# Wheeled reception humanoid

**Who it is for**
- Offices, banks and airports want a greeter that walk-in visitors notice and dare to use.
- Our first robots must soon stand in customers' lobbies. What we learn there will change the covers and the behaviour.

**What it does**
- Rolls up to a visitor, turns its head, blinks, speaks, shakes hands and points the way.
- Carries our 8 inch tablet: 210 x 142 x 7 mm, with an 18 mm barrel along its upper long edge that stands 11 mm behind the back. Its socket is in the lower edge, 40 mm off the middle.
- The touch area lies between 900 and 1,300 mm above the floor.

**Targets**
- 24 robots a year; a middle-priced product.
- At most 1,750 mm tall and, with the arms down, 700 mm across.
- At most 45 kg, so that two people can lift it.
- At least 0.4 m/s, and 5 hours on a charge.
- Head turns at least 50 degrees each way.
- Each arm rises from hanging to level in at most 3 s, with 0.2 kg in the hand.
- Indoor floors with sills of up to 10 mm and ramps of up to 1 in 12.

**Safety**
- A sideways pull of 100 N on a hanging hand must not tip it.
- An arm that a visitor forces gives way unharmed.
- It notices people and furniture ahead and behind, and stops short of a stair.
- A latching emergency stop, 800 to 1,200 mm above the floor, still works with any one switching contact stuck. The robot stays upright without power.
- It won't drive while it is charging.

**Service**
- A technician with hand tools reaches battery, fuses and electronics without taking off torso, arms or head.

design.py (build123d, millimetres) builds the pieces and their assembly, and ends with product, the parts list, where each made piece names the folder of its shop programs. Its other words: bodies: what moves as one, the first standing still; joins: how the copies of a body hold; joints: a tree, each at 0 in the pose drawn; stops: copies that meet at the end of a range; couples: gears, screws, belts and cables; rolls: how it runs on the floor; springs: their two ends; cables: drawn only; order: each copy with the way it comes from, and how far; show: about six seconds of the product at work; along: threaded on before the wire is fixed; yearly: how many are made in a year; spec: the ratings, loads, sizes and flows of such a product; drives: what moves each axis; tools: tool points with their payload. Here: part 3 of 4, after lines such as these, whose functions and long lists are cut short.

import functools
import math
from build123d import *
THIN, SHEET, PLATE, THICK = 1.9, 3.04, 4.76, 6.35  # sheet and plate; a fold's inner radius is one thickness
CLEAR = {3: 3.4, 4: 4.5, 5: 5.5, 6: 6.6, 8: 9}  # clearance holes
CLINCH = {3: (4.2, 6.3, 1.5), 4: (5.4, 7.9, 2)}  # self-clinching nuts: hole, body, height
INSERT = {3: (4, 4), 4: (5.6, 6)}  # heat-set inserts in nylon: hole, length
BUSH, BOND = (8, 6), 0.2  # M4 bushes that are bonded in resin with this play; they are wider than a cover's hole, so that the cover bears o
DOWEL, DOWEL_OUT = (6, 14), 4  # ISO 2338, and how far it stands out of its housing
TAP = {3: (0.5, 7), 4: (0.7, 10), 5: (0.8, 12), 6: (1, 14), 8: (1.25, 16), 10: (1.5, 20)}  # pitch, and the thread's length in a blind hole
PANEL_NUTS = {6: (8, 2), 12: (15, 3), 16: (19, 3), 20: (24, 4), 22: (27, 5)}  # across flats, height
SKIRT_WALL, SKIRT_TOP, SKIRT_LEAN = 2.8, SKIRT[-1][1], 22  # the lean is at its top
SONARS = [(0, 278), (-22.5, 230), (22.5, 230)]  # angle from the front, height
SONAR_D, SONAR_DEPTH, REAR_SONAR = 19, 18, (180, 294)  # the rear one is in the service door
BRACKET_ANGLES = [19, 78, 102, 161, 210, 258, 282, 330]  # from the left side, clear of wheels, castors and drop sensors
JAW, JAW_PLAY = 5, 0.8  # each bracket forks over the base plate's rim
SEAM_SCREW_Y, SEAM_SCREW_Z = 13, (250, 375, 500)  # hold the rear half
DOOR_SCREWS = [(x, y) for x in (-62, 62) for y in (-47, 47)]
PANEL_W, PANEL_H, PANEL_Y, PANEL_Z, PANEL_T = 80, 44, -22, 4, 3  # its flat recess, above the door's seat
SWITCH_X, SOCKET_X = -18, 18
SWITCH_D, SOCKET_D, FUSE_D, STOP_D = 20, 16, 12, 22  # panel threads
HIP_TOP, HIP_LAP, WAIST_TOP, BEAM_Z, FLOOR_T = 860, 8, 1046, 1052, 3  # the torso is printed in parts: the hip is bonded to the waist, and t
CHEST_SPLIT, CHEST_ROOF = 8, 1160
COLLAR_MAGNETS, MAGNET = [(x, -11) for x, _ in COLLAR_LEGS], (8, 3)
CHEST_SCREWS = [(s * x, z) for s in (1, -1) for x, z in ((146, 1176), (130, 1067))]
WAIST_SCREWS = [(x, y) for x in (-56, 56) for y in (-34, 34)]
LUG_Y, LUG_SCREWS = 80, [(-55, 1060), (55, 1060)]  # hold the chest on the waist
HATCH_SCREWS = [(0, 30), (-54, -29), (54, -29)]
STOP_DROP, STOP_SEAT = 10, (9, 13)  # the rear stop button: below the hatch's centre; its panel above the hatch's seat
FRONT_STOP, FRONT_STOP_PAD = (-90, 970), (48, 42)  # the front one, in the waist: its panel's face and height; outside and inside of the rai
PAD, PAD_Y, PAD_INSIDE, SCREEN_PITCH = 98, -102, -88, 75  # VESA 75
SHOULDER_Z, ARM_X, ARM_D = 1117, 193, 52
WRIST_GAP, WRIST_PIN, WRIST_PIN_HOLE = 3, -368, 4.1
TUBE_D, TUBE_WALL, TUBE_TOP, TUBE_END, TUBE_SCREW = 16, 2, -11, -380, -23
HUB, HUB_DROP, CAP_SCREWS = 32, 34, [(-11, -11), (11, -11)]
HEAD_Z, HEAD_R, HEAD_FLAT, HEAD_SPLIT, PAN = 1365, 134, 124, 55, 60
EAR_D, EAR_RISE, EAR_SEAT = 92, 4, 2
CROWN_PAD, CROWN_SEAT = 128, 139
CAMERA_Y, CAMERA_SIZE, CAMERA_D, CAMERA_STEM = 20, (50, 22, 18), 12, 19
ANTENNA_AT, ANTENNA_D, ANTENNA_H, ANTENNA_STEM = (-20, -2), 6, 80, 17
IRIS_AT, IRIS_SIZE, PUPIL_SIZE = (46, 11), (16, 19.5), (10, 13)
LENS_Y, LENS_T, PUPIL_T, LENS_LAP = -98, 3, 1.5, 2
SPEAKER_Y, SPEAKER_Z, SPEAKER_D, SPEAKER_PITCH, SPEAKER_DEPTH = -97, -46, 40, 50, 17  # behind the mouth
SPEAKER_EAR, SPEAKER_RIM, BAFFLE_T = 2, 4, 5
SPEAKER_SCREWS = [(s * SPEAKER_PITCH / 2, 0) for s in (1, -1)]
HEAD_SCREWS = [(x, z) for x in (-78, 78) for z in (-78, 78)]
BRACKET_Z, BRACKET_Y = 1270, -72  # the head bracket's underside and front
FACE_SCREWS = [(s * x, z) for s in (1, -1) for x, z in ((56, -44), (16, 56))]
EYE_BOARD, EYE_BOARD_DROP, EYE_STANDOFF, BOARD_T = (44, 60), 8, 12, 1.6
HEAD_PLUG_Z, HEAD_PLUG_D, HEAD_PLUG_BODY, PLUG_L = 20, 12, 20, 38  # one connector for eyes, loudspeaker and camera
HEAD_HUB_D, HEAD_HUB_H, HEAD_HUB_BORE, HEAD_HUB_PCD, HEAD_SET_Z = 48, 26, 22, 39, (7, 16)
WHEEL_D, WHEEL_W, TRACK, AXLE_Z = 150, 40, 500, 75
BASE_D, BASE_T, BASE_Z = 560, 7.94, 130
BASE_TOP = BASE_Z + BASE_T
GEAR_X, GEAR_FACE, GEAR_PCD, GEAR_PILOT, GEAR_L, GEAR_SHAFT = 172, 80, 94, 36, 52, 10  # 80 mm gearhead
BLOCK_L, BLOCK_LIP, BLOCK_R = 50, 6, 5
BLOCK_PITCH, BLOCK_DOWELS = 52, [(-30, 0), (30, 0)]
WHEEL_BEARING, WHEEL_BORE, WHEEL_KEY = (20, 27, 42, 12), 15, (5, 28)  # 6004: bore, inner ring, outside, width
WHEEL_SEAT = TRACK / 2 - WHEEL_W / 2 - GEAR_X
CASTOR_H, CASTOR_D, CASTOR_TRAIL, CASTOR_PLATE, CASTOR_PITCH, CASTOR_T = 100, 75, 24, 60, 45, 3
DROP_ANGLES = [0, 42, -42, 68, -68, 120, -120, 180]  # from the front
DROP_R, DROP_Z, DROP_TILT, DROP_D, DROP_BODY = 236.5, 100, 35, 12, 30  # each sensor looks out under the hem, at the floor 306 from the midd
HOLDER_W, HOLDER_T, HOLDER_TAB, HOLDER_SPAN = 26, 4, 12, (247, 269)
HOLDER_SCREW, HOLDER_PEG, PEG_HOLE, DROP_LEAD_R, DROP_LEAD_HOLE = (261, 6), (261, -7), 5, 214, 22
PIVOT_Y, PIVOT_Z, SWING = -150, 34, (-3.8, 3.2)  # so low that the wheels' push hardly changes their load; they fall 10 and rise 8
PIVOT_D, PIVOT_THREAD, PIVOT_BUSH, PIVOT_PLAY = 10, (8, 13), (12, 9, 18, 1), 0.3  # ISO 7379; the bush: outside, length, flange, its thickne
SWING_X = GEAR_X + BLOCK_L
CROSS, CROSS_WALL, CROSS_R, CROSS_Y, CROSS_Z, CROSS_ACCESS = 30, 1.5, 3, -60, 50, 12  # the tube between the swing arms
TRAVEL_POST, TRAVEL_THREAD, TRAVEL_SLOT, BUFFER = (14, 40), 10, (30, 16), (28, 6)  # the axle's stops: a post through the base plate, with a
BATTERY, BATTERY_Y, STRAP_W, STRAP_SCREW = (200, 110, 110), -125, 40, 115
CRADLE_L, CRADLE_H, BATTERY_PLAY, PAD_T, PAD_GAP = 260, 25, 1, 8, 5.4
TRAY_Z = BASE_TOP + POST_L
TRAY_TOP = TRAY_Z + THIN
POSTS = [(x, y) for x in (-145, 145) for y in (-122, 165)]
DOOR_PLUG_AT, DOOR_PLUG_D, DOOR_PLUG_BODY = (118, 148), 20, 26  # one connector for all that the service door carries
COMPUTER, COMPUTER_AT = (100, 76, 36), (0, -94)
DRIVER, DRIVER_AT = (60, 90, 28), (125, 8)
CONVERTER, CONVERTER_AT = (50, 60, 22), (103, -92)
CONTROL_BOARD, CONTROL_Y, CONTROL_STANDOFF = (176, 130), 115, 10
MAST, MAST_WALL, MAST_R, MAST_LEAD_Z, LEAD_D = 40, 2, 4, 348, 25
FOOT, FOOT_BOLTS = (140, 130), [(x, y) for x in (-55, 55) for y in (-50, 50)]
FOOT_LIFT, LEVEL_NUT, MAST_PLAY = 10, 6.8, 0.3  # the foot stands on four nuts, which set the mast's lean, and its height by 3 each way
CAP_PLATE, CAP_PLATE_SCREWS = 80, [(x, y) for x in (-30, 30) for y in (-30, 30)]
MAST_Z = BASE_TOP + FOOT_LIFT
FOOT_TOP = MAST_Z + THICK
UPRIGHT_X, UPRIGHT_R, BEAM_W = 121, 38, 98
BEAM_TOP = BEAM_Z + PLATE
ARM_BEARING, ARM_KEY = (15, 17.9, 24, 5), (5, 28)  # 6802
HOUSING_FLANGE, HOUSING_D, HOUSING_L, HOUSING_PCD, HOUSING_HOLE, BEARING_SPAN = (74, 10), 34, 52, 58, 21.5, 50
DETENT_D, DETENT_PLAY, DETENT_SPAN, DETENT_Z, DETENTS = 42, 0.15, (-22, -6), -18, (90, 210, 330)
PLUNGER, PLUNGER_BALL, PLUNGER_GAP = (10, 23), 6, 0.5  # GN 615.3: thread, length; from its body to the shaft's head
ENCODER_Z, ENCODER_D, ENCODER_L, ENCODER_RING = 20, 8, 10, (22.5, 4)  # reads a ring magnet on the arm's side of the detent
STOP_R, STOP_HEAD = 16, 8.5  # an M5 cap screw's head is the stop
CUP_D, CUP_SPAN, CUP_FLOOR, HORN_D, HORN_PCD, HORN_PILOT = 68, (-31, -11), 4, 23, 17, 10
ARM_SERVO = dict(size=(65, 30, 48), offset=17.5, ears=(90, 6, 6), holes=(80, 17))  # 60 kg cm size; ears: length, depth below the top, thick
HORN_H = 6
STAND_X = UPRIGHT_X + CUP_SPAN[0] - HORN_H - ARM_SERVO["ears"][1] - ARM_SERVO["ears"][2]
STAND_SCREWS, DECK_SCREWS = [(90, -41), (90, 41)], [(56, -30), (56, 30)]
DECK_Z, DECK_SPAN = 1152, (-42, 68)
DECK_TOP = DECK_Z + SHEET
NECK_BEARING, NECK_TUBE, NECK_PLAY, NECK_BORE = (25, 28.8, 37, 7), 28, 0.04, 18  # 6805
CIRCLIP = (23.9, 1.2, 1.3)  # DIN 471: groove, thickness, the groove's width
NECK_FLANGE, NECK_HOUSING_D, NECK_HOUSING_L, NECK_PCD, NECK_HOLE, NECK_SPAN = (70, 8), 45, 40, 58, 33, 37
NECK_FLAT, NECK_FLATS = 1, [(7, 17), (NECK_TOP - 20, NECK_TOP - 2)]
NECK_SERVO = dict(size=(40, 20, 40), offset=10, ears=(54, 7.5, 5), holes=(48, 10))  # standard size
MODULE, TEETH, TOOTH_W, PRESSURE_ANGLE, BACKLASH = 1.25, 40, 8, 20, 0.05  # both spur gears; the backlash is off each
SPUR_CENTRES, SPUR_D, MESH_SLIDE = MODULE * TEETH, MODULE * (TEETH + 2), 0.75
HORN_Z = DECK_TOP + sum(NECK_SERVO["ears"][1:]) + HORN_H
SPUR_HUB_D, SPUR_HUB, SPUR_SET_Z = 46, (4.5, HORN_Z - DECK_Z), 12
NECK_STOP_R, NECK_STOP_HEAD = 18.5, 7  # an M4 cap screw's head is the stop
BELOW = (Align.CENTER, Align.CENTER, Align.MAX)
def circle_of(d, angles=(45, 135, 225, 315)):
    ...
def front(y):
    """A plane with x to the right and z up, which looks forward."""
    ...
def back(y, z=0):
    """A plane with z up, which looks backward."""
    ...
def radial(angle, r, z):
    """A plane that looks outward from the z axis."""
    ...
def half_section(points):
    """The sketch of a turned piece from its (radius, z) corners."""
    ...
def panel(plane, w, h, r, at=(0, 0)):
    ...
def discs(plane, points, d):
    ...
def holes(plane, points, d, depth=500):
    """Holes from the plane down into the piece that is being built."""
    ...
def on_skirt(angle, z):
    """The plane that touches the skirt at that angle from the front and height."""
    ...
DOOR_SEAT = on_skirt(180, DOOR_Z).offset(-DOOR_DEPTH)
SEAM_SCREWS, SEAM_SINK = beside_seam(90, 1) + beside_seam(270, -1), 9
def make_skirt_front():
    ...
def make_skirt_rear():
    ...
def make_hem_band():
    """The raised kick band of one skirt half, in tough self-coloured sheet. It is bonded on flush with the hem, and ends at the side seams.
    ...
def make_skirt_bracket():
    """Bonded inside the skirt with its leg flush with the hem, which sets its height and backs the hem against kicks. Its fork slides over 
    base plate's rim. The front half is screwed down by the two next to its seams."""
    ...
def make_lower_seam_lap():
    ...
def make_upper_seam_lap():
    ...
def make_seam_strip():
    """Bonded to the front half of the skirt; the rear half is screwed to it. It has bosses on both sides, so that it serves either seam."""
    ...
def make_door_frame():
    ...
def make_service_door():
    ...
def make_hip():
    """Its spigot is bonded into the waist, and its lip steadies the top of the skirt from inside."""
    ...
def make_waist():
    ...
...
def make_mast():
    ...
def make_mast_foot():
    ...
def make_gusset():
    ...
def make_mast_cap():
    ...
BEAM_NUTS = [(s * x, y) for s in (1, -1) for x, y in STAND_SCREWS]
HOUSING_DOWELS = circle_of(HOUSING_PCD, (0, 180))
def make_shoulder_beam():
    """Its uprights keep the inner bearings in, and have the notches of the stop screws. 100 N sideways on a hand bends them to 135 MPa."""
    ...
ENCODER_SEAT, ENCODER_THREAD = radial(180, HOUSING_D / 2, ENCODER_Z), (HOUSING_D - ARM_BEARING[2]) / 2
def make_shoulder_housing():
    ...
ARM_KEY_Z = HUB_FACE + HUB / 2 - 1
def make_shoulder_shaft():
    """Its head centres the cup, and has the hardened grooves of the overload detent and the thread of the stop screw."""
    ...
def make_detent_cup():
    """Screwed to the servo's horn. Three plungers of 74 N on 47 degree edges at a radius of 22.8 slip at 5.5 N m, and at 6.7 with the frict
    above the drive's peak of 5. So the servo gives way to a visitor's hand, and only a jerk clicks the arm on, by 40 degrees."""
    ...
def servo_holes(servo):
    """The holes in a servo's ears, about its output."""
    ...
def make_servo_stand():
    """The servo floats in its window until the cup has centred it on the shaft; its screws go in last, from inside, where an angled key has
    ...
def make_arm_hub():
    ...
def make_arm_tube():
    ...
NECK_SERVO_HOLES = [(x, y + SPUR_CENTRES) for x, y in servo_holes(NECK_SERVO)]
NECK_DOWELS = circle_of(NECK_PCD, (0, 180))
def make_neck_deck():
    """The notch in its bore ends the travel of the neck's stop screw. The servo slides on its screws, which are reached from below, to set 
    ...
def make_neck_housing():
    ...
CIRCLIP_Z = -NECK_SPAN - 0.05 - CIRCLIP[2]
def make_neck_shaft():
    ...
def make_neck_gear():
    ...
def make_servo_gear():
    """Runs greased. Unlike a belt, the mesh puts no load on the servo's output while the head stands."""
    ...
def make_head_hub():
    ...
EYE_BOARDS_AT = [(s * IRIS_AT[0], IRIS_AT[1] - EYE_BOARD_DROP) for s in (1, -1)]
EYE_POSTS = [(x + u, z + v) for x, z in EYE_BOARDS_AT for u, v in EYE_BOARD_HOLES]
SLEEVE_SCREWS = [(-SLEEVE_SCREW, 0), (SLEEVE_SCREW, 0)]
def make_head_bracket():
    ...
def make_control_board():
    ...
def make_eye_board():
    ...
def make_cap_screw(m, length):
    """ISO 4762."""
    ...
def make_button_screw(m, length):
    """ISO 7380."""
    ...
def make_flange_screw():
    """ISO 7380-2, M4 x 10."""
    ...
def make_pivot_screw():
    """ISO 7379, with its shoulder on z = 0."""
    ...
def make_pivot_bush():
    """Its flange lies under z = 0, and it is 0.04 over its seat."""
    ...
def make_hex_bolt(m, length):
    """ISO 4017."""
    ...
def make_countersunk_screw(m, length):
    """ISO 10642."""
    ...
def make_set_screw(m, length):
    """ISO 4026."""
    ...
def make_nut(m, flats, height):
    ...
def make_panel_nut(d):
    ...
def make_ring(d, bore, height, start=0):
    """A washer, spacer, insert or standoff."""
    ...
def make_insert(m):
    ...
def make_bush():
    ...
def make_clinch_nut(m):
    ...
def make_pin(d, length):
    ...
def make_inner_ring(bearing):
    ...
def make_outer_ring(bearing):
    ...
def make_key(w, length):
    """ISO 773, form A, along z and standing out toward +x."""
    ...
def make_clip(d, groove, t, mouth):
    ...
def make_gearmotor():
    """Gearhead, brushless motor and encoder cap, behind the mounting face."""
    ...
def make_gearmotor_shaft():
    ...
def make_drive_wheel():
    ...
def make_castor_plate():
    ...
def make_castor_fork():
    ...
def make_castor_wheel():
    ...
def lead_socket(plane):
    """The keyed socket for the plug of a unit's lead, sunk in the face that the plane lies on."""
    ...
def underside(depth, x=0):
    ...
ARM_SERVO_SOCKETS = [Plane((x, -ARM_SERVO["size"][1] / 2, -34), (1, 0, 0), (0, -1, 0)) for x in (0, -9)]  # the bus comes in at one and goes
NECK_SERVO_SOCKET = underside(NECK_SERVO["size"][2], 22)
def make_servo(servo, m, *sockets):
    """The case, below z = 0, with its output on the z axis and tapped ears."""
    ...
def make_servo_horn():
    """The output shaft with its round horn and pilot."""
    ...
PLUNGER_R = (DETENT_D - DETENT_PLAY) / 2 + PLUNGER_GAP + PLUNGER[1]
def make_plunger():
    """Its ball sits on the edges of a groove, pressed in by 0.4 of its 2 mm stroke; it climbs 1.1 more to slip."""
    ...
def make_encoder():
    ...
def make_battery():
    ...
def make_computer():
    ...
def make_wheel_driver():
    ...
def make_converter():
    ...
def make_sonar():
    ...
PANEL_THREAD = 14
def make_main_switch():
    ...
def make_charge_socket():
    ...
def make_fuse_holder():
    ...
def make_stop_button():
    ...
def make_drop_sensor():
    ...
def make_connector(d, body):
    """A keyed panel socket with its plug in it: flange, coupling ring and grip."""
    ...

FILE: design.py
def make_camera():
    """A pod with the lens in its middle and a microphone at each side, on a stem that ends in its socket."""
    w, d, h = CAMERA_SIZE
    with BuildPart() as part:
        extrude(panel(Plane.XZ, w, h, 7, (0, h / 2)), d / 2, both=True)
        fillet(part.faces().filter_by(Axis.Y).edges(), 1.5)
        extrude(discs(front(-d / 2), [(0, h / 2)], 14), 3)
        holes(front(-d / 2 - 3), [(0, h / 2)], 9, 2)
        holes(front(-d / 2), [(-17, h / 2), (17, h / 2)], 2.5, 2)
        Cylinder(CAMERA_D / 2, CAMERA_STEM, align=BELOW)
        lead_socket(underside(CAMERA_STEM))
    return part.part


def make_antenna():
    with BuildPart() as part:
        revolve(half_section([(0, ANTENNA_H), (1.5, ANTENNA_H), (2.2, ANTENNA_H - 2), (2.5, 14), (4.5, 11), (4.5, 0), (ANTENNA_D / 2, 0), (ANTENNA_D / 2, -ANTENNA_STEM), (0, -ANTENNA_STEM)]))
    return part.part


SPEAKER_SOCKET = Plane((0, 12, 4 - SPEAKER_DEPTH), (1, 0, 0), (0, 1, 0))


def make_speaker():
    r = SPEAKER_D / 2
    with BuildPart() as part:
        revolve(half_section([(0, -1), (5, -2), (r - 4, 2), (r - 2, SPEAKER_RIM), (r, SPEAKER_RIM), (r, 0), (r - 3, 0), (12, -9), (12, -SPEAKER_DEPTH), (0, -SPEAKER_DEPTH)]))
        with BuildSketch():
            SlotCenterToCenter(SPEAKER_PITCH, 8)
            Circle(r - 1, mode=Mode.SUBTRACT)
        extrude(amount=SPEAKER_EAR)
        holes(Plane.XY.offset(SPEAKER_EAR), SPEAKER_SCREWS, CLEAR[3])
        lead_socket(SPEAKER_SOCKET)
    return part.part


@functools.cache
def make_grommet(hole, t):
    """In a sheet from z = 0 down, with its flange above and its lip below."""
    r = hole / 2
    with BuildPart() as part:
        revolve(half_section([(r - 2, 2), (r + 2, 2), (r + 2, 0), (r, 0), (r, -t), (r + 0.7, -t), (r - 0.5, -t - 2), (r - 2, -t - 2)]))
    return part.part


# Where the copies lie. Of each pair, the left one comes first

FLIP = Rot(180, 0, 0)
SIDES = [Rot(0, 0, 0), Rot(0, 0, 180)]
HOME, HEAD, NECK = [Location()], [Pos(0, 0, HEAD_Z)], [Pos(0, 0, DECK_Z)]
WHEELS = [side * Plane((GEAR_X, 0, AXLE_Z), (0, 1, 0), (1, 0, 0)).location for side in SIDES]
SHOULDERS = [side * Plane((UPRIGHT_X, 0, SHOULDER_Z), (0, 1, 0), (1, 0, 0)).location for side in SIDES]
ARMS = [side * Pos(ARM_X, 0, SHOULDER_Z) for side in SIDES]
PIVOTS = [Pos(0, PIVOT_Y, 0) * side for side in SIDES]
PIVOT_AXES = [pivot * Plane((0, 0, PIVOT_Z), (0, 1, 0), (1, 0, 0)).location for pivot in PIVOTS]
DROPS = [Rot(0, 0, angle - 90) for angle in DROP_ANGLES]
CASTORS = [Pos(x, y, 0) for x, y in CASTOR_SPOTS]
DOOR, HATCH_AT, TRAY = [DOOR_SEAT.location], [HATCH.location], [Pos(0, 0, TRAY_Z)]
OUTWARD = [arm * Plane.YZ.location for arm in ARMS]
FACE = [HEAD[0] * front(BRACKET_Y).location]
BACKWARD = lambda y, frame=HOME: [frame[0] * back(y).location]
SERVO_TOP = CUP_SPAN[0] - HORN_H
STAND_WEB = STAND_X - UPRIGHT_X
PANEL_FACE = PANEL_Z + PANEL_T
BATTERY_Z = BASE_TOP + THIN
NECK_SERVO_AT = Pos(0, SPUR_CENTRES, HORN_Z - HORN_H)
NECK_HORN = [NECK_SERVO_AT * Rot(0, 0, 180 / TEETH)]
SPEAKER_AT = [HEAD[0] * SPEAKER.location]


def on(frames, z=0, points=((0, 0),), turn=Location()):
    """Places at points of each frame, at a height z in it."""
    return [frame * Pos(x, y, z) * turn for frame in frames for x, y in points]


def stack(frames, *heights):
    return [frame * Pos(0, 0, z) for frame in frames for z in heights]


AT = {
    "Wheel bearing": stack(WHEELS, BLOCK_LIP, BLOCK_L - WHEEL_BEARING[3]),
    "Gearmotor": [WHEELS[0], WHEELS[1] * Rot(0, 0, 180)],
    "Motor screw": on(WHEELS, -GEAR_L, circle_of(GEAR_PCD), FLIP),
    "Wheel housing screw": on(WHEELS, BLOCK_L + PLATE, BLOCK_SCREWS),
    "Wheel housing dowel": on(WHEELS, BLOCK_L - DOWEL_DEPTH, BLOCK_DOWELS),
    "Swing arm": [Plane.YZ.offset(x).location for x in (SWING_X, -SWING_X - PLATE)],
    "Pivot bracket washer": on(HOME, BASE_Z - PLATE, PIVOT_BOLTS, FLIP),
    "Pivot bracket bolt": on(HOME, BASE_Z - PLATE - 1.6, PIVOT_BOLTS, FLIP),
    "Pivot bracket nut": on(HOME, BASE_TOP, PIVOT_BOLTS),
    "Spring seat": on(HOME, CROSS_Z + CROSS / 2, SPRING_SPOTS) + on(HOME, BASE_Z, SPRING_SPOTS, FLIP),
    "Lower seat screw": on(HOME, CROSS_Z + CROSS / 2 - CROSS_WALL, SPRING_SPOTS, FLIP),
    "Upper seat screw": on(HOME, BASE_TOP, SPRING_SPOTS),
    "Axle spring": on(HOME, SPRING_Z, SPRING_SPOTS),
    "Travel post": on(HOME, BLOCK_TOP, TRAVEL_SPOTS),
    "Buffer": on(HOME, BLOCK_TOP, TRAVEL_SPOTS) + on(HOME, BLOCK_TOP + TRAVEL_POST[1] - BUFFER[1], TRAVEL_SPOTS),
    "Travel washer": on(HOME, BLOCK_TOP + TRAVEL_POST[1], TRAVEL_SPOTS),
    "Travel screw": on(HOME, BLOCK_TOP + TRAVEL_POST[1] + 2, TRAVEL_SPOTS),
    "Base grommet": on(HOME, BASE_TOP, MOTOR_LEAD_HOLES),
    "Castor spacer": on(HOME, CASTOR_H, CASTOR_BOLTS),
    "Castor bolt": on(HOME, CASTOR_H - CASTOR_T, CASTOR_BOLTS, FLIP),
    "Castor nut": on(HOME, BASE_TOP, CASTOR_BOLTS),
    "Strap bolt": on(HOME, BATTERY_Z + THIN, STRAP_SCREWS),
    "Drop sensor": [turn * DROP_SEAT.location for turn in DROPS],
    "Drop sensor nut": [turn * DROP_SEAT.offset(-HOLDER_T).location * FLIP for turn in DROPS],
    "Holder screw": on(DROPS, BASE_Z - HOLDER_T, [HOLDER_SCREW], FLIP),
    "Mast bolt": on(HOME, BASE_Z, FOOT_BOLTS, FLIP),
    "Levelling nut": on(HOME, MAST_Z - LEVEL_NUT, FOOT_BOLTS),
    "Mast nut": on(HOME, FOOT_TOP, FOOT_BOLTS),
    "Gusset": [Rot(0, 0, 90 * k) * Pos(MAST / 2, SHEET / 2, FOOT_TOP) * Rot(90, 0, 0) for k in range(4)],
    "Tray post": on(HOME, BASE_TOP, POSTS),
    "Lower post screw": on(HOME, BASE_Z, POSTS, FLIP),
    "Post screw": on(TRAY, THIN, POSTS),
    "Fuse nut": on(TRAY, 0, FUSE_HOLES, FLIP),
    "Tray nut": on(TRAY, 0, UNIT_SCREWS, FLIP),
    "Unit screw": on(TRAY, THIN + 2, UNIT_SCREWS),
    "Control standoff": on(TRAY, 0, CONTROL_POSTS),
    "Control screw": on(TRAY, CONTROL_STANDOFF + BOARD_T, CONTROL_POSTS),
    "Wheel driver": on(TRAY, THIN, [(s * DRIVER_AT[0], DRIVER_AT[1]) for s in (1, -1)]),
    "Skirt bracket": [Rot(0, 0, a) for a in BRACKET_ANGLES],
    "Skirt screw": on(HOME, BASE_TOP + JAW, SKIRT_SCREWS),
    "Seam insert": [plane.offset(-SKIRT_WALL - 0.05).location for plane in SEAM_SCREWS],
    "Seam screw": [plane.offset(-0.02).location for plane in SEAM_SCREWS],
    "Ultrasonic sensor": [on_skirt(*spot).offset(-0.1).location for spot in (*SONARS, REAR_SONAR)],
    "Door insert": on(DOOR, 0, DOOR_SCREWS),
    "Door screw": on(DOOR, 4, DOOR_SCREWS),
    "Speaker insert": on(SPEAKER_AT, SPEAKER_EAR, SPEAKER_SCREWS, FLIP),
    "Speaker screw": on(SPEAKER_AT, 0, SPEAKER_SCREWS, FLIP),
    "Mast grommet": [side * back(MAST / 2, MAST_LEAD_Z).location for side in SIDES],
    "Tray grommet": on(TRAY, THIN, LEAD_HOLES),
    "Lug insert": on(BACKWARD(LUG_Y), 0, LUG_SCREWS),
    "Lug screw": on(BACKWARD(LUG_Y), 4, LUG_SCREWS),
    "Waist insert": on(HOME, BEAM_Z, WAIST_SCREWS),
    "Waist screw": on(HOME, BEAM_TOP, WAIST_SCREWS),
    "Beam screw with thread lock": on(HOME, BEAM_TOP, CAP_PLATE_SCREWS),
    "Beam nut": on(HOME, BEAM_Z, BEAM_NUTS, FLIP),
    "Shoulder bearing": stack(SHOULDERS, 0, BEARING_SPAN - ARM_BEARING[3]),
    "Shoulder housing screw with thread lock": on(SHOULDERS, -PLATE, circle_of(HOUSING_PCD), FLIP),
    "Shoulder housing dowel": on(SHOULDERS, -DOWEL_OUT, HOUSING_DOWELS),
    "Shoulder encoder": [side * ENCODER_SEAT.location for side in SHOULDERS],
    "Ball plunger": [side * radial(a, PLUNGER_R, DETENT_Z).location for side in SHOULDERS for a in DETENTS],
    "Horn screw": on(SHOULDERS, CUP_SPAN[0] + CUP_FLOOR, circle_of(HORN_PCD)) + on(NECK_HORN, HORN_H + CUP_FLOOR, circle_of(HORN_PCD)),
    "Servo screw": on(SHOULDERS, STAND_WEB - SHEET, servo_holes(ARM_SERVO), FLIP),
    "Stand screw": on(SIDES, BEAM_TOP + SHEET, STAND_SCREWS),
    "Deck nut": on(SIDES, DECK_Z - SHEET, DECK_SCREWS, FLIP),
    "Deck screw": on(SIDES, DECK_TOP, DECK_SCREWS),
    "Neck bearing": stack(NECK, -NECK_BEARING[3], -NECK_SPAN),
    "Neck housing screw": on(NECK, SHEET, circle_of(NECK_PCD)),

    "Neck housing dowel": on(NECK, -NECK_FLANGE[1], NECK_DOWELS),
    "Neck servo washer": on(NECK, 0, NECK_SERVO_HOLES, FLIP),
    "Neck servo screw": on(NECK, -0.5, NECK_SERVO_HOLES, FLIP),
    "Set screw": [Pos(0, 0, z) * radial(90, NECK_TUBE / 2 - NECK_FLAT + 10, 0).location for z in (DECK_Z + SPUR_SET_Z, *(BRACKET_Z + SHEET + z for z in HEAD_SET_Z))],
    "Chest insert": on(BACKWARD(CHEST_SPLIT), 0, CHEST_SCREWS),
    "Chest screw": on(BACKWARD(CHEST_SPLIT), 4, CHEST_SCREWS),
    "Hatch insert": on(HATCH_AT, 0, HATCH_SCREWS),
    "Hatch screw": on(HATCH_AT, 4, HATCH_SCREWS),
    "Screen insert": on(BACKWARD(PAD_Y), 0, SCREEN_HOLES),
    "Screen screw": on(BACKWARD(PAD_INSIDE), 0, SCREEN_HOLES),
    "Cap screw": on(OUTWARD, HUB / 2 + 3, CAP_SCREWS),
    "Tube screw": on(OUTWARD, -HUB / 2, [(0, TUBE_SCREW)], FLIP),
    "Eye standoff": on(FACE, -SHEET, EYE_POSTS),
    "Eye board": on(FACE, EYE_STANDOFF - SHEET, EYE_BOARDS_AT),
    "Eye board screw": on(FACE, EYE_STANDOFF - SHEET + BOARD_T, EYE_POSTS),
    "Bracket nut": on(HOME, BRACKET_Z + SHEET, SLEEVE_SCREWS),
    "Sleeve screw": on(HOME, BRACKET_Z - 4, SLEEVE_SCREWS, FLIP),
    "Head hub screw": on(HOME, BRACKET_Z, circle_of(HEAD_HUB_PCD), FLIP),
    "Face insert": on(BACKWARD(BRACKET_Y, HEAD), 0, FACE_SCREWS),
    "Face screw": on(BACKWARD(BRACKET_Y, HEAD), SHEET, FACE_SCREWS),
    "Head insert": on(BACKWARD(HEAD_SPLIT, HEAD), 0, HEAD_SCREWS),
    "Head screw": on(BACKWARD(HEAD_SPLIT, HEAD), 4, HEAD_SCREWS),
}
IRISES = [(s * IRIS_AT[0], IRIS_AT[1]) for s in (1, -1)]
PANEL_SPOT = lambda x, z, turn=Location(): DOOR[0] * Pos(x, PANEL_Y, z) * turn
STOP_SPOTS = [HATCH_AT[0] * Pos(0, -STOP_DROP, STOP_SEAT[1]), front(FRONT_STOP[0]).location * Pos(0, FRONT_STOP[1], 0)]  # on the panels' outer faces
HEAD_PLUG_AT = HEAD[0] * back(BRACKET_Y, HEAD_PLUG_Z).location

if __name__ == "__main__":
    lock_nut, arm_servo = make_nut(6, 10, 7), make_servo(ARM_SERVO, 4, *ARM_SERVO_SOCKETS)
    housing, axle, axle_sleeve, axle_ring = make_wheel_housing(), make_axle(), make_axle_sleeve(), make_axle_ring()
    swing_arm, pivot_bracket, spring_seat, spring, holder = make_swing_arm(), make_pivot_bracket(), make_spring_seat(), make_axle_spring(), make_drop_sensor_holder()
    gusset, tray_post, band, skirt_bracket, strip = make_gusset(), make_tray_post(), make_hem_band(), make_skirt_bracket(), make_seam_strip()
    lower_lap, upper_lap = make_lower_seam_lap(), make_upper_seam_lap()
    arm_housing, arm_shaft, arm_sleeve, arm_ring = make_shoulder_housing(), make_shoulder_shaft(), make_shoulder_sleeve(), make_shoulder_ring()
    cup, stand, hub, tube = make_detent_cup(), make_servo_stand(), make_arm_hub(), make_arm_tube()
    cap, cover, upper_arm, forearm = make_shoulder_cap(), make_cap_cover(), make_upper_arm(), make_forearm()
    ear, lens, pupil, eye_board = make_ear_cover(), make_eye_lens(), make_pupil(), make_eye_board()
    assembly = Compound(children=[
        # Base
        Pos(0, 0, BASE_Z) * make_base_plate(),  # Base plate-1
        *[p * housing for p in WHEELS],  # Wheel housing
        *[p * make_pin(*DOWEL) for p in AT["Wheel housing dowel"]],  # Wheel housing dowel
        *[p * make_cap_screw(6, 16) for p in AT["Wheel housing screw"]],  # Wheel housing screw
        *[p * make_gearmotor() for p in AT["Gearmotor"]],  # Gearmotor
        *[p * make_gearmotor_shaft() for p in WHEELS],  # Gearmotor shaft
        *[p * make_cap_screw(5, 60) for p in AT["Motor screw"]],  # Motor screw
        *[p * axle for p in WHEELS],  # Axle
        *[p * make_inner_ring(WHEEL_BEARING) for p in AT["Wheel bearing"]],  # Wheel bearing inner ring
        *[p * make_outer_ring(WHEEL_BEARING) for p in AT["Wheel bearing"]],  # Wheel bearing outer ring
        *[p * axle_sleeve for p in on(WHEELS, BLOCK_LIP + WHEEL_BEARING[3])],  # Axle sleeve
        *[p * axle_ring for p in on(WHEELS, BLOCK_L)],  # Axle ring
        *[p * make_key(*WHEEL_KEY) for p in on(WHEELS, WHEEL_KEY_Z, [(WHEEL_BORE / 2 - 3, 0)])],  # Wheel key
        *[p * make_drive_wheel() for p in on(WHEELS, WHEEL_SEAT)],  # Drive wheel
        *[p * make_ring(24, 6.4, 2) for p in on(WHEELS, WHEEL_SEAT + WHEEL_W)],  # Wheel washer
        *[p * make_cap_screw(6, 12) for p in on(WHEELS, WHEEL_SEAT + WHEEL_W + 2)],  # Wheel screw with thread lock
        *[p * swing_arm for p in AT["Swing arm"]],  # Swing arm
        Pos(0, CROSS_Y, CROSS_Z) * make_cross_tube(),  # Cross tube-1
        *[p * make_pivot_bush() for p in on(PIVOT_AXES, SWING_X)],  # Pivot bush
        *[p * pivot_bracket for p in PIVOTS],  # Pivot bracket
        *[p * make_pivot_screw() for p in on(PIVOT_AXES, PIVOT_FACE)],  # Pivot screw
        *[p * make_nut(8, 13, LEVEL_NUT) for p in on(PIVOT_AXES, PIVOT_FACE - PLATE, turn=FLIP)],  # Pivot nut with thread lock
        *[p * make_ring(12, 6.4, 1.6) for p in AT["Pivot bracket washer"]],  # Pivot bracket washer
        *[p * make_cap_screw(6, 25) for p in AT["Pivot bracket bolt"]],  # Pivot bracket bolt
        *[p * lock_nut for p in AT["Pivot bracket nut"]],  # Pivot bracket nut
        *[p * spring_seat for p in AT["Spring seat"]],  # Spring seat
        *[p * make_button_screw(6, 12) for p in AT["Lower seat screw"]],  # Lower seat screw
        *[p * make_button_screw(6, 20) for p in AT["Upper seat screw"]],  # Upper seat screw
        *[p * spring for p in AT["Axle spring"]],  # Axle spring
        *[p * make_ring(TRAVEL_POST[0], 6.4, TRAVEL_POST[1]) for p in AT["Travel post"]],  # Travel post
        *[p * make_ring(BUFFER[0], TRAVEL_POST[0] + 0.2, BUFFER[1]) for p in AT["Buffer"]],  # Buffer
        *[p * make_ring(24, 6.4, 2) for p in AT["Travel washer"]],  # Travel washer
        *[p * make_cap_screw(6, 50) for p in AT["Travel screw"]],  # Travel screw
        *[p * make_grommet(LEAD_D, BASE_T) for p in AT["Base grommet"]],  # Base grommet
        *[p * make_castor_plate() for p in CASTORS],  # Castor plate
        *[p * make_castor_fork() for p in CASTORS],  # Castor fork
        *[p * make_castor_wheel() for p in on(CASTORS, CASTOR_D / 2, [(0, CASTOR_TRAIL)], Rot(0, 90, 0))],  # Castor wheel
        *[p * make_ring(14, 6.4, BASE_Z - CASTOR_H) for p in AT["Castor spacer"]],  # Castor spacer
        *[p * make_button_screw(6, 50) for p in AT["Castor bolt"]],  # Castor bolt
        *[p * lock_nut for p in AT["Castor nut"]],  # Castor nut
        *[p * holder for p in DROPS],  # Drop sensor holder
        *[p * make_button_screw(4, 10) for p in AT["Holder screw"]],  # Holder screw
        *[p * make_drop_sensor() for p in AT["Drop sensor"]],  # Drop sensor
        *[p * make_panel_nut(DROP_D) for p in AT["Drop sensor nut"]],  # Drop sensor nut
        # Battery and electronics
        Pos(0, BATTERY_Y, BASE_TOP) * make_battery_tray(),  # Battery tray-1
        Pos(0, BATTERY_Y, BATTERY_Z) * make_battery(),  # Battery-1
        Pos(0, BATTERY_Y, BATTERY_Z + STRAP_ROOF - PAD_T) * make_battery_pad(),  # Battery pad-1
        Pos(0, BATTERY_Y, BATTERY_Z) * make_battery_strap(),  # Battery strap-1
        *[p * make_cap_screw(6, 12) for p in AT["Strap bolt"]],  # Strap bolt
        *[p * tray_post for p in AT["Tray post"]],  # Tray post
        *[p * make_button_screw(5, 16) for p in AT["Lower post screw"]],  # Lower post screw
        *[p * make_button_screw(5, 12) for p in AT["Post screw"]],  # Post screw
        TRAY[0] * make_electronics_tray(),  # Electronics tray-1
        *[p * make_clinch_nut(4) for p in AT["Tray nut"]],  # Tray nut
        *[p * make_grommet(LEAD_D, THIN) for p in AT["Tray grommet"]],  # Tray grommet
        *[p * make_ring(CLINCH[3][0], 3, CONTROL_STANDOFF) for p in AT["Control standoff"]],  # Control standoff
        Pos(0, CONTROL_Y, TRAY_Z + CONTROL_STANDOFF) * make_control_board(),  # Control board-1
        *[p * make_button_screw(3, 6) for p in AT["Control screw"]],  # Control screw
        Pos(*COMPUTER_AT, TRAY_TOP) * make_computer(),  # Computer-1
        *[p * make_wheel_driver() for p in AT["Wheel driver"]],  # Wheel driver
        Pos(-CONVERTER_AT[0], CONVERTER_AT[1], TRAY_TOP) * SIDES[1] * make_converter(),  # Servo converter-1
        Pos(*CONVERTER_AT, TRAY_TOP) * make_converter(),  # Logic converter-1
        *[p * make_button_screw(4, 8) for p in AT["Unit screw"]],  # Unit screw
        Pos(*DOOR_PLUG_AT, TRAY_TOP) * make_connector(DOOR_PLUG_D, DOOR_PLUG_BODY),  # Door connector-1
        Pos(*DOOR_PLUG_AT, TRAY_Z) * FLIP * make_panel_nut(DOOR_PLUG_D),  # Door connector nut-1
        Pos(*FUSE_HOLES[0], TRAY_TOP) * make_fuse_holder(),  # Main fuse-1
        Pos(*FUSE_HOLES[1], TRAY_TOP) * make_fuse_holder(),  # Charge fuse-1
        *[p * make_panel_nut(FUSE_D) for p in AT["Fuse nut"]],  # Fuse nut
        # Frame
        Pos(0, 0, MAST_Z) * make_mast_foot(),  # Mast foot-1
        Pos(0, 0, MAST_Z) * make_mast(),  # Mast-1
        *[p * gusset for p in AT["Gusset"]],  # Gusset
        Pos(0, 0, BEAM_Z - THICK) * make_mast_cap(),  # Mast cap-1
        *[p * make_grommet(LEAD_D, MAST_WALL) for p in AT["Mast grommet"]],  # Mast grommet
        *[p * make_hex_bolt(8, 40) for p in AT["Mast bolt"]],  # Mast bolt
        *[p * make_nut(8, 13, LEVEL_NUT) for p in AT["Levelling nut"]],  # Levelling nut
        *[p * make_nut(8, 13, 9.2) for p in AT["Mast nut"]],  # Mast nut
        Location() * make_shoulder_beam(),  # Shoulder beam-1
        Pos(0, 0, BEAM_TOP) * make_grommet(LEAD_D, PLATE),  # Beam grommet-1
        *[p * make_clinch_nut(4) for p in AT["Beam nut"]],  # Beam nut
        *[p * make_cap_screw(6, 12) for p in AT["Beam screw with thread lock"]],  # Beam screw with thread lock
        # Skirt
        Location() * make_skirt_front(),  # Skirt front-1
        Location() * make_skirt_rear(),  # Skirt rear-1
        *[p * strip for p in SIDES],  # Seam strip
        *[p * lower_lap for p in SIDES],  # Lower seam lap
        *[p * upper_lap for p in SIDES],  # Upper seam lap
        *[p * band for p in SIDES],  # Hem band
        *[p * skirt_bracket for p in AT["Skirt bracket"]],  # Skirt bracket
        *[p * make_button_screw(4, 12) for p in AT["Skirt screw"]],  # Skirt screw
        *[p * make_insert(4) for p in AT["Seam insert"]],  # Seam insert
        *[p * make_countersunk_screw(4, 10) for p in AT["Seam screw"]],  # Seam screw
        *[p * make_sonar() for p in AT["Ultrasonic sensor"]],  # Ultrasonic sensor
        Location() * make_door_frame(),  # Door frame-1
        *[p * make_insert(4) for p in AT["Door insert"]],  # Door insert
        Location() * make_service_door(),  # Service door-1
        *[p * make_flange_screw() for p in AT["Door screw"]],  # Door screw
        PANEL_SPOT(SWITCH_X, PANEL_FACE) * make_main_switch(),  # Main switch-1
        PANEL_SPOT(SWITCH_X, PANEL_Z, FLIP) * make_panel_nut(SWITCH_D),  # Switch nut-1
        PANEL_SPOT(SOCKET_X, PANEL_FACE) * make_charge_socket(),  # Charge socket-1
        PANEL_SPOT(SOCKET_X, PANEL_Z, FLIP) * make_panel_nut(SOCKET_D),  # Socket nut-1
        # Torso
        Location() * make_hip(),  # Hip-1
        Location() * make_waist(),  # Waist-1
        *[p * make_bush() for p in AT["Waist insert"]],  # Waist insert
        *[p * make_button_screw(4, 10) for p in AT["Waist screw"]],  # Waist screw
        *[p * make_bush() for p in AT["Lug insert"]],  # Lug insert
        *[p * make_flange_screw() for p in AT["Lug screw"]],  # Lug screw
        Location() * make_collar(),  # Collar-1
        *[p * make_pin(*MAGNET) for p in on(HOME, DECK_TOP, COLLAR_MAGNETS)],  # Collar magnet
        Location() * make_chest_front(),  # Chest front-1
        *[p * make_bush() for p in AT["Chest insert"]],  # Chest insert
        Location() * make_chest_back(),  # Chest back-1
        *[p * make_flange_screw() for p in AT["Chest screw"]],  # Chest screw
        *[p * make_bush() for p in AT["Hatch insert"]],  # Hatch insert
        Location() * make_back_hatch(),  # Back hatch-1
        *[p * make_flange_screw() for p in AT["Hatch screw"]],  # Hatch screw
        *[p * make_stop_button() for p in STOP_SPOTS],  # Emergency stop button
        *[p * make_panel_nut(STOP_D) for p in on(STOP_SPOTS, STOP_SEAT[0] - STOP_SEAT[1], turn=FLIP)],  # Stop button nut
        Location() * make_screen_mount(),  # Screen mount-1
        *[p * make_insert(4) for p in AT["Screen insert"]],  # Screen insert
        *[p * make_button_screw(4, 20) for p in AT["Screen screw"]],  # Screen screw
        SCREEN.location * make_tablet(),  # Tablet-1
        SCREEN.location * make_display(),  # Tablet display-1
        # Shoulder drives
        *[p * arm_housing for p in SHOULDERS],  # Shoulder housing
        *[p * make_pin(*DOWEL) for p in AT["Shoulder housing dowel"]],  # Shoulder housing dowel
        *[p * make_button_screw(6, 12) for p in AT["Shoulder housing screw with thread lock"]],  # Shoulder housing screw with thread lock
        *[p * make_inner_ring(ARM_BEARING) for p in AT["Shoulder bearing"]],  # Shoulder bearing inner ring
        *[p * make_outer_ring(ARM_BEARING) for p in AT["Shoulder bearing"]],  # Shoulder bearing outer ring
        *[p * arm_shaft for p in SHOULDERS],  # Shoulder shaft
        *[p * make_cap_screw(5, 12) for p in on(SHOULDERS, DETENT_SPAN[1], [(0, -STOP_R)])],  # Shoulder stop screw
        *[p * arm_sleeve for p in on(SHOULDERS, ARM_BEARING[3])],  # Shoulder sleeve
        *[p * make_ring(ENCODER_RING[0], ARM_SLEEVE[0] + 0.1, ENCODER_RING[1]) for p in on(SHOULDERS, ENCODER_Z - ENCODER_RING[1] / 2)],  # Encoder magnet
        *[p * make_encoder() for p in AT["Shoulder encoder"]],  # Shoulder encoder
        *[p * arm_ring for p in on(SHOULDERS, BEARING_SPAN)],  # Shoulder ring
        *[p * make_key(*ARM_KEY) for p in on(SHOULDERS, ARM_KEY_Z, [(ARM_BEARING[0] / 2 - 3, 0)])],  # Arm key
        *[p * stand for p in SIDES],  # Servo stand
        *[p * make_clinch_nut(4) for p in AT["Deck nut"]],  # Deck nut
        *[p * make_button_screw(4, 10) for p in AT["Stand screw"]],  # Stand screw
        *[p * arm_servo for p in on(SHOULDERS, SERVO_TOP)],  # Shoulder servo
        *[p * make_servo_horn() for p in on(SHOULDERS, SERVO_TOP)],  # Shoulder servo output
        *[p * make_flange_screw() for p in AT["Servo screw"]],  # Servo screw
        *[p * cup for p in SHOULDERS],  # Detent cup
        *[p * make_cap_screw(3, 8) for p in AT["Horn screw"]],  # Horn screw
        *[p * make_plunger() for p in AT["Ball plunger"]],  # Ball plunger
        # Arms
        *[p * hub for p in ARMS],  # Arm hub
        *[p * cap for p in ARMS],  # Shoulder cap
        *[p * make_button_screw(4, 10) for p in AT["Cap screw"]],  # Cap screw
        *[p * tube for p in ARMS],  # Arm tube
        *[p * make_cap_screw(4, 30) for p in AT["Tube screw"]],  # Tube screw
        *[p * upper_arm for p in ARMS],  # Upper arm
        *[p * forearm for p in ARMS],  # Forearm
        ARMS[0] * make_left_hand(),  # Left hand-1
        ARMS[1] * make_right_hand(),  # Right hand-1
        *[p * make_pin(4, 36) for p in on(OUTWARD, -18, [(0, WRIST_PIN)])],  # Wrist pin
        *[p * make_ring(20, 5.3, 1.6) for p in on(OUTWARD, HUB / 2)],  # Arm washer
        *[p * make_button_screw(5, 12) for p in on(OUTWARD, HUB / 2 + 1.6)],  # Arm screw with thread lock
        *[p * cover for p in ARMS],  # Cap cover
        *[p * make_pin(*MAGNET) for p in on(OUTWARD, MAGNET_X)],  # Cover magnet
        # Neck drive
        NECK[0] * make_neck_deck(),  # Neck deck-1
        *[p * make_button_screw(4, 10) for p in AT["Deck screw"]],  # Deck screw
        NECK[0] * make_neck_housing(),  # Neck housing-1
        *[p * make_pin(*DOWEL) for p in AT["Neck housing dowel"]],  # Neck housing dowel
        *[p * make_button_screw(4, 10) for p in AT["Neck housing screw"]],  # Neck housing screw
        *[p * make_inner_ring(NECK_BEARING) for p in AT["Neck bearing"]],  # Neck bearing inner ring
        *[p * make_outer_ring(NECK_BEARING) for p in AT["Neck bearing"]],  # Neck bearing outer ring
        NECK[0] * make_neck_shaft(),  # Neck shaft-1
        Pos(0, 0, DECK_Z - NECK_SPAN + NECK_BEARING[3]) * make_neck_spacer(),  # Neck spacer-1
        Pos(0, 0, DECK_Z - NECK_SPAN + NECK_BEARING[3]) * make_neck_outer_spacer(),  # Neck outer spacer-1
        Pos(0, 0, DECK_Z + CIRCLIP_Z + 0.05) * make_clip(28.6, *CIRCLIP[:2], 3),  # Neck circlip-1
        NECK[0] * make_neck_gear(),  # Neck gear-1
        Pos(0, -NECK_STOP_R, DECK_Z + SPUR_HUB[0]) * FLIP * make_cap_screw(4, 8),  # Neck stop screw-1
        *[p * make_set_screw(5, 10) for p in AT["Set screw"]],  # Set screw
        NECK_SERVO_AT * make_servo(NECK_SERVO, 3, NECK_SERVO_SOCKET),  # Neck servo-1
        NECK_HORN[0] * make_servo_horn(),  # Neck servo output-1
        *[p * make_ring(7, 3.2, 0.5) for p in AT["Neck servo washer"]],  # Neck servo washer
        *[p * make_cap_screw(3, 8) for p in AT["Neck servo screw"]],  # Neck servo screw
        NECK_HORN[0] * Pos(0, 0, HORN_H) * make_servo_gear(),  # Servo gear-1
        # Head
        HEAD[0] * make_head_bracket(),  # Head bracket-1
        *[p * make_clinch_nut(3) for p in AT["Bracket nut"]],  # Bracket nut
        *[p * make_ring(CLINCH[3][0], 3, EYE_STANDOFF) for p in AT["Eye standoff"]],  # Eye standoff
        HEAD_PLUG_AT * Pos(0, 0, SHEET) * make_connector(HEAD_PLUG_D, HEAD_PLUG_BODY),  # Head connector-1
        HEAD_PLUG_AT * FLIP * make_panel_nut(HEAD_PLUG_D),  # Head connector nut-1
        *[p * eye_board for p in AT["Eye board"]],  # Eye board
        *[p * make_button_screw(3, 6) for p in AT["Eye board screw"]],  # Eye board screw
        Pos(0, 0, BRACKET_Z + SHEET) * make_head_hub(),  # Head hub-1
        *[p * make_button_screw(4, 10) for p in AT["Head hub screw"]],  # Head hub screw
        Pos(0, 0, BRACKET_Z) * make_neck_sleeve(),  # Neck sleeve-1
        *[p * make_cap_screw(3, 10) for p in AT["Sleeve screw"]],  # Sleeve screw
        HEAD[0] * make_face_shell(),  # Face shell-1
        *[p * make_bush() for p in AT["Face insert"]],  # Face insert
        *[p * make_button_screw(4, 10) for p in AT["Face screw"]],  # Face screw
        HEAD[0] * make_left_eye_socket(),  # Left eye socket-1
        HEAD[0] * make_right_eye_socket(),  # Right eye socket-1
        *[p * lens for p in on(FACE, BRACKET_Y - LENS_Y - LENS_T, IRISES)],  # Eye lens
        *[p * pupil for p in on(FACE, BRACKET_Y - LENS_Y, IRISES)],  # Pupil
        HEAD[0] * make_mouth(),  # Mouth-1
        *[p * make_insert(3) for p in AT["Speaker insert"]],  # Speaker insert
        SPEAKER_AT[0] * make_speaker(),  # Loudspeaker-1
        *[p * make_button_screw(3, 6) for p in AT["Speaker screw"]],  # Speaker screw
        *[HEAD[0] * side * Pos(HEAD_FLAT - EAR_SEAT, 0, 0) * Rot(0, 90, 0) * ear for side in SIDES],  # Ear cover
        HEAD[0] * make_crown(),  # Crown-1
        Pos(0, CAMERA_Y, HEAD_Z + CROWN_SEAT) * make_camera(),  # Camera-1
        Pos(0, CAMERA_Y, HEAD_Z + CROWN_PAD) * FLIP * make_panel_nut(CAMERA_D),  # Camera nut-1
        Pos(*ANTENNA_AT, HEAD_Z + CROWN_SEAT) * make_antenna(),  # Antenna-1
        Pos(*ANTENNA_AT, HEAD_Z + CROWN_PAD) * FLIP * make_panel_nut(ANTENNA_D),  # Antenna nut-1
        *[p * make_bush() for p in AT["Head insert"]],  # Head insert
        HEAD[0] * make_head_back(),  # Head back-1
        *[p * make_flange_screw() for p in AT["Head screw"]],  # Head screw
    ])


# The product's description

UP, DOWN, FRONT, BACK, LEFT, RIGHT = (0, 0, 1), (0, 0, -1), (0, -1, 0), (0, 1, 0), (1, 0, 0), (-1, 0, 0)
HANDS = [(1, "left", LEFT, RIGHT), (2, "right", RIGHT, LEFT)]  # number, name, outward, inward
WHITE, YELLOW, BLACK, ZINC, BRIGHT = "white paint", "#f0c800 paint", "black paint", "zinc steel", "aluminium"

MADE = [
    ("ABS", WHITE, "Skirt front, Skirt rear"),
    ("ABS", "#f0c800 plastic", "Hem band"),
    ("resin", WHITE, "Collar, Face shell, Head back"),
    ("resin", YELLOW, "Hip, Waist, Chest front, Chest back"),
    ("PA12", WHITE, "Service door, Upper arm, Left hand, Right hand, Ear cover, Neck sleeve"),
    ("PA12", YELLOW, "Back hatch, Shoulder cap, Cap cover, Forearm, Crown, Left eye socket, Right eye socket, Mouth"),
    ("PA12", BLACK, "Screen mount"),
    ("PA12", "white plastic", "Skirt bracket, Seam strip, Lower seam lap, Upper seam lap, Door frame, Drop sensor holder"),
    ("acrylic", "#b4d2ff plastic", "Eye lens"),
    ("acrylic", "#101830 plastic", "Pupil"),
    ("foam", "black rubber", "Battery pad"),
    ("mild steel S235", BLACK, "Swing arm, Cross tube, Mast, Mast foot, Mast cap, Gusset"),
    ("mild steel S235", ZINC, "Pivot bracket, Shoulder beam, Neck deck"),
    ("aluminium 5052-H32", BRIGHT, "Base plate, Battery tray, Battery strap, Electronics tray, Servo stand, Head bracket"),
    ("aluminium 6061-T6", BRIGHT, "Wheel housing, Spring seat, Tray post, Shoulder housing, Detent cup, Arm hub, Arm tube, Neck housing, Neck shaft, Neck gear, Head hub"),
    ("brass C360", "brass", "Servo gear"),
    ("steel C45", "blackened steel", "Axle, Axle sleeve, Axle ring, Shoulder shaft, Shoulder sleeve, Shoulder ring, Neck spacer, Neck outer spacer"),
    ("spring steel", "steel", "Axle spring"),
    ("FR4", "green plastic", "Control board, Eye board"),
]

# Every screw in a metal thread without a lock nut is fitted with medium thread lock; none goes on screws in the covers' inserts, which get 0.4 N m
STANDARD = {
    "ISO4762 M3x8": "Horn screw, Neck servo screw",
    "ISO4762 M3x10": "Sleeve screw",
    "ISO4762 M4x8": "Neck stop screw",
    "ISO4762 M4x30": "Tube screw",
    "ISO4762 M5x12": "Shoulder stop screw",
    "ISO4762 M5x60": "Motor screw",
    "ISO4762 M6x12": "Strap bolt, Wheel screw with thread lock, Beam screw with thread lock",
    "ISO4762 M6x16": "Wheel housing screw",
    "ISO4762 M6x25": "Pivot bracket bolt",
    "ISO4762 M6x50": "Travel screw",
    "ISO4017 M8x40": "Mast bolt",
    "ISO7380 M3x6": "Control screw, Eye board screw, Speaker screw",
    "ISO7380 M4x8": "Unit screw",
    "ISO7380 M4x10": "Holder screw, Waist screw, Stand screw, Cap screw, Deck screw, Neck housing screw, Head hub screw, Face screw",
    "ISO7380 M4x12": "Skirt screw",
    "ISO7380 M4x20": "Screen screw",
    "ISO7380 M5x12": "Post screw, Arm screw with thread lock",
    "ISO7380 M5x16": "Lower post screw",
    "ISO7380 M6x12": "Lower seat screw, Shoulder housing screw with thread lock",
    "ISO7380 M6x20": "Upper seat screw",
    "ISO7380 M6x50": "Castor bolt",
    "ISO10642 M4x10": "Seam screw",
    "ISO7089 M3": "Neck servo washer",
    "ISO7089 M6": "Pivot bracket washer",
    "ISO4026 M5x10": "Set screw",
    "ISO7040 M6": "Castor nut, Pivot bracket nut",
    "ISO7040 M8": "Mast nut",
    "ISO4032 M8": "Levelling nut, Pivot nut with thread lock",
    "CLINCH M3": "Bracket nut",
    "CLINCH M4": "Tray nut, Beam nut, Deck nut",
    "STANDOFF M3x10": "Control standoff",
    "STANDOFF M3x12": "Eye standoff",
    "INSERT M3x4": "Speaker insert",
    "BEARING 6004": "Wheel bearing inner ring, Wheel bearing outer ring",
    "BEARING 6802": "Shoulder bearing inner ring, Shoulder bearing outer ring",
    "BEARING 6805": "Neck bearing inner ring, Neck bearing outer ring",
    "ISO2338 4x36": "Wrist pin",
    "ISO2338 6x14": "Wheel housing dowel, Shoulder housing dowel, Neck housing dowel",
    "MAGNET 8x3": "Cover magnet, Collar magnet",
}


def unit(name, grams, finish="black plastic", material="ABS", **more):
    return {"bought": name, "grams": grams, "finish": finish, "material": material, **more}


def steel(name, grams, **more):
    return unit(name, grams, ZINC, "steel", **more)


def thread(male, d, pitch, start, end, at=(0, 0)):
    return {"male": male, "d": d, "pitch": pitch, "from": [*at, start], "to": [*at, end]}


def panel_unit(name, grams, d, finish="black plastic", length=PANEL_THREAD, pitch=1):
    return unit(name, grams, finish, threads=[thread(True, d, pitch, 0, -length)])


def panel_nut(d, grams, pitch=1):
    height = PANEL_NUTS[d][1]
    return unit(f"panel nut M{d} x {pitch}", grams, "brass", "brass", threads=[thread(False, d, pitch, 0, height)])


def ear_threads(servo, m):
    _, drop, t = servo["ears"]
    return [thread(False, m, TAP[m][0], -drop - t, -drop, at) for at in servo_holes(servo)]


GEARMOTOR = "brushless gear motor 24 V 60 W 3000 rpm, 50:1, with encoder"
TABLET = "tablet 8 inch with touch screen and camera, 5 V 5 W"
CASTOR = "swivel castor 75 mm, rubber tread, 60 kg"
ARM_SERVO_NAME = "serial bus servo 7.4 V 6 N m, metal gears, with absolute encoder, current and temperature feedback and overload cut-out"
NECK_SERVO_NAME = "serial bus servo 7.4 V 2 N m, metal gears, with absolute encoder, current and temperature feedback and overload cut-out"
HORN_THREADS = [thread(False, 3, 0.5, HORN_H, HORN_H - 4, at) for at in circle_of(HORN_PCD)]

UNITS = {
    "Gearmotor": unit(GEARMOTOR, 1850, "dark grey paint", "aluminium"),
    "Gearmotor shaft": steel(GEARMOTOR, 30),
    "Drive wheel": unit("drive wheel 150 x 40, rubber tyre on an aluminium hub, bore 15 with keyway", 620, "black rubber", "aluminium"),
    "Wheel key": steel("parallel key ISO 773 A 5 x 5 x 28", 5),
    "Arm key": steel("parallel key ISO 773 A 5 x 5 x 28", 5),
    "Wheel washer": steel("shaft end washer 6.4 x 24 x 2", 7),
    "Travel washer": steel("shaft end washer 6.4 x 24 x 2", 7),
    "Travel post": unit("aluminium spacer 6.4 x 14 x 40", 13, BRIGHT, "aluminium"),
    "Buffer": unit("rubber washer 14 x 28 x 6, NR 70 Shore A", 3, "black rubber", "rubber"),
    "Pivot bush": steel("flanged plain bush 10 x 12 x 9, steel lined with PTFE", 3.5),
    "Pivot screw": unit("shoulder screw ISO 7379 10 x 10, M8", 20, "blackened steel", "steel", threads=[thread(True, PIVOT_THREAD[0], 1.25, 0, -PIVOT_THREAD[1])]),
    "Arm washer": steel("shaft end washer 5.3 x 20 x 1.6", 4),
    "Castor plate": steel(CASTOR, 90),
    "Castor fork": steel(CASTOR, 140),
    "Castor wheel": unit(CASTOR, 80, "dark grey plastic", "PA6"),
    "Castor spacer": unit("aluminium spacer 6.4 x 14 x 30", 10, BRIGHT, "aluminium"),
    "Neck circlip": unit("circlip DIN 471 25 x 1.2", 2, "blackened steel", "spring steel", flexible=True),
    "Ball plunger": steel("ball plunger GN 615.3 M10 x 23, heavy spring 66 to 104 N, with thread lock", 9, threads=[thread(True, PLUNGER[0], 1.5, 0, -PLUNGER[1])]),
    "Shoulder servo": unit(ARM_SERVO_NAME, 150, "dark grey paint", "aluminium", threads=ear_threads(ARM_SERVO, 4)),
    "Shoulder servo output": unit(ARM_SERVO_NAME, 12, BRIGHT, "aluminium", threads=HORN_THREADS),
    "Shoulder encoder": panel_unit("absolute angle sensor 7.4 V with a three-axis Hall chip, serial bus, M8", 6, ENCODER_D, length=ENCODER_THREAD),
    "Encoder magnet": unit("ring magnet 22.5 x 18.1 x 4, neodymium, magnetised across", 4, "chrome", "steel"),
    "Neck servo": unit(NECK_SERVO_NAME, 55, "dark grey paint", "aluminium", threads=ear_threads(NECK_SERVO, 3)),
    "Neck servo output": unit(NECK_SERVO_NAME, 8, BRIGHT, "aluminium", threads=HORN_THREADS),
    "Mast grommet": unit("grommet for a 25 mm hole in 2 mm wall", 1.5, "black rubber", "rubber"),
    "Base grommet": unit("grommet for a 25 mm hole in 8 mm plate", 2.5, "black rubber", "rubber"),
    "Beam grommet": unit("grommet for a 25 mm hole in 4.8 mm plate", 2, "black rubber", "rubber"),

    **{name: unit("knurled brass bush M4, 8 x 6, for bonding", 1.9, "brass", "brass", threads=[thread(False, 4, 0.7, 0, -BUSH[1])])
       for name in ("Waist insert", "Lug insert", "Chest insert", "Hatch insert", "Face insert", "Head insert")},
    **{name: unit("knurled brass heat-set insert M4 x 6, 6.3 over the knurl, for a 5.6 hole", 0.7, "brass", "brass", threads=[thread(False, 4, 0.7, 0, -INSERT[4][1])])
       for name in ("Seam insert", "Door insert", "Screen insert")},
    **{name: steel("flange button head screw M4 x 10, ISO 7380-2", 1.7, threads=[thread(True, 4, 0.7, 0, -10)])
       for name in ("Door screw", "Lug screw", "Chest screw", "Hatch screw", "Head screw", "Servo screw")},
    "Tray grommet": unit("grommet for a 25 mm hole in 1.9 mm sheet", 1.5, "black rubber", "rubber"),
    "Battery": unit("LiFePO4 battery 24 V 15 Ah with protection board and thermistor", 3600, "#2850a0 plastic"),
    "Computer": unit("single-board computer 5 V 10 W in a finned case with fan, radio and audio amplifier", 330, "dark grey paint", "aluminium"),
    "Wheel driver": unit("brushless motor driver 24 V 10 A with encoder and enable inputs and a current monitor output", 180, "dark grey paint", "aluminium"),
    "Servo converter": unit("DC-DC converter 24 V to 7.4 V 15 A, off below 18 V", 110, BRIGHT, "aluminium"),
    "Logic converter": unit("DC-DC converter 24 V to 5 V 10 A", 110, BRIGHT, "aluminium"),
    "Tablet": unit(TABLET, 395),
    "Tablet display": unit(TABLET, 25, "#1a2230 plastic", "glass"),
    "Ultrasonic sensor": unit("ultrasonic sensor 5 V, 40 kHz, trigger and echo on one line, for a 19 mm hole", 12, WHITE),
    "Drop sensor": panel_unit("time-of-flight floor sensor 5 V, 2 degree beam, range 30 to 400 mm, 10 ms, M12", 12, DROP_D),
    "Drop sensor nut": panel_nut(DROP_D, 2),
    "Door connector": panel_unit("keyed round connector M20, socket and plug, 4 poles of 25 A and 4 of 2 A", 40, DOOR_PLUG_D),
    "Door connector nut": panel_nut(DOOR_PLUG_D, 6),
    "Head connector": panel_unit("keyed round connector M12, socket and plug, 12 poles of 1.5 A, shielded", 22, HEAD_PLUG_D),
    "Head connector nut": panel_nut(HEAD_PLUG_D, 2),
    "Main switch": panel_unit("main switch 24 V 20 A, M20", 30, SWITCH_D),
    "Switch nut": panel_nut(SWITCH_D, 6),
    "Charge socket": panel_unit("charge socket 29 V 5 A, keyed, 4 poles, M16", 15, SOCKET_D, "chrome"),
    "Socket nut": panel_nut(SOCKET_D, 2.8),
    "Main fuse": panel_unit("panel fuse holder with fuse 20 A, M12", 12, FUSE_D),
    "Charge fuse": panel_unit("panel fuse holder with fuse 6.3 A, M12", 12, FUSE_D),
    "Fuse nut": panel_nut(FUSE_D, 2),
    "Emergency stop button": panel_unit("emergency stop button 22 mm, latching, two normally closed contacts, 24 V 3 A", 50, STOP_D, "#c81e1e plastic"),
    "Stop button nut": panel_nut(STOP_D, 10),
    "Camera": panel_unit("USB camera 1280 x 720 with two microphones, 5 V 1 W, M12 stem", 35, CAMERA_D, length=CAMERA_STEM),
    "Camera nut": panel_nut(CAMERA_D, 2),
    "Antenna": panel_unit("whip antenna 2.4 GHz on a bulkhead socket", 10, ANTENNA_D, length=ANTENNA_STEM, pitch=0.75),
    "Antenna nut": panel_nut(ANTENNA_D, 0.5, 0.75),
    "Loudspeaker": unit("loudspeaker 40 mm, 4 ohm 3 W", 30, material="steel"),
}


def named(names):
    return names.split(", ")


def copies(name, count=None):
    """All copies of a piece, or the first so many."""
    return [f"{name}-{k + 1}" for k in range(count or len(AT[name]))]


def of_side(k, names, each=1):
    """The copies that belong to the k-th of a pair of units."""
    return [f"{name}-{(k - 1) * each + n + 1}" for name in named(names) for n in range(each)]


def one(names):
    return of_side(1, names)


def joined(pieces, to, how):
    return [[piece, to, how] for piece in pieces]


def xyz(point):
    return [round(v, 3) for v in point]


# Bodies, joins and joints

BODIES = {"frame": ["Base plate-1"],
          "drive axle": ["Cross tube-1", *of_side(1, "Swing arm, Pivot bush, Wheel housing, Spring seat", 2), *copies("Wheel bearing outer ring", 4),
                         *(copy for name in named("Gearmotor, Motor screw, Wheel housing screw, Wheel housing dowel, Lower seat screw, Travel post, Buffer, Travel washer, Travel screw")
                           for copy in copies(name))],
          "neck servo horn": [*one("Neck servo output, Servo gear"), *of_side(3, "Horn screw", 4)],
          "head": ["Neck stop screw-1",
                   *one("Neck shaft, Neck spacer, Neck circlip, Neck gear, Head bracket, Head hub, Neck sleeve, Face shell, Left eye socket, Right eye socket"),
                   *one("Mouth, Loudspeaker, Crown, Camera, Camera nut, Antenna, Antenna nut, Head connector, Head connector nut, Head back"),
                   *of_side(1, "Neck bearing inner ring, Eye lens, Pupil, Ear cover, Speaker insert, Speaker screw", 2),
                   *(copy for name in named("Set screw, Bracket nut, Eye standoff, Eye board, Eye board screw, Head hub screw, Sleeve screw, Face insert, Face screw, Head insert, Head screw")
                     for copy in copies(name))]}

FRONT_FITTINGS = of_side(1, "Seam strip, Lower seam lap, Upper seam lap", 2) + copies("Skirt bracket")[4:]
REAR_FITTINGS = ["Door frame-1", *copies("Skirt bracket", 4)]

JOINS = [
    *joined(["Mast foot-1", "Mast cap-1", *copies("Gusset")], "Mast-1", "weld"), *joined(copies("Gusset"), "Mast foot-1", "weld"),
    *joined(copies("Swing arm"), "Cross tube-1", "weld"), *joined(copies("Base grommet"), "Base plate-1", "snap"),
    *joined(copies("Mast grommet"), "Mast-1", "snap"), *joined(copies("Tray grommet"), "Electronics tray-1", "snap"),
    ["Beam grommet-1", "Shoulder beam-1", "snap"],
    ["Battery pad-1", "Battery strap-1", "glue"],
    *joined(copies("Tray nut") + copies("Control standoff"), "Electronics tray-1", "press"),
    *joined([*FRONT_FITTINGS, "Hem band-1"], "Skirt front-1", "glue"), *joined([*REAR_FITTINGS, "Hem band-2"], "Skirt rear-1", "glue"),
    *([insert, f"Seam strip-{1 + k // len(SEAM_SCREW_Z)}", "press"] for k, insert in enumerate(copies("Seam insert"))),
    *joined(copies("Ultrasonic sensor", 3), "Skirt front-1", "glue"), ["Ultrasonic sensor-4", "Service door-1", "glue"],
    *(join for name, host in (("Door insert", "Door frame"), ("Speaker insert", "Mouth"), ("Beam nut", "Shoulder beam"), ("Screen insert", "Screen mount"), ("Bracket nut", "Head bracket"), ("Eye standoff", "Head bracket"),
                             ("Neck housing dowel", "Neck housing"))
      for join in joined(copies(name), f"{host}-1", "press")),
    *(join for name, host in (("Waist insert", "Waist"), ("Lug insert", "Waist"), ("Chest insert", "Chest front"), ("Hatch insert", "Chest back"), ("Face insert", "Face shell"), ("Head insert", "Face shell"))
      for join in joined(copies(name), f"{host}-1", "glue")),
    ["Hip-1", "Waist-1", "glue"], ["Tablet-1", "Screen mount-1", "glue"],
    ["Neck circlip-1", "Neck shaft-1", "snap"],
    *joined(copies("Collar magnet", 2), "Collar-1", "glue"), *joined(copies("Collar magnet", 2), "Neck deck-1", "magnet"),
    *joined([*one("Left eye socket, Right eye socket, Mouth, Crown"), *copies("Ear cover", 2)], "Face shell-1", "glue"),
]
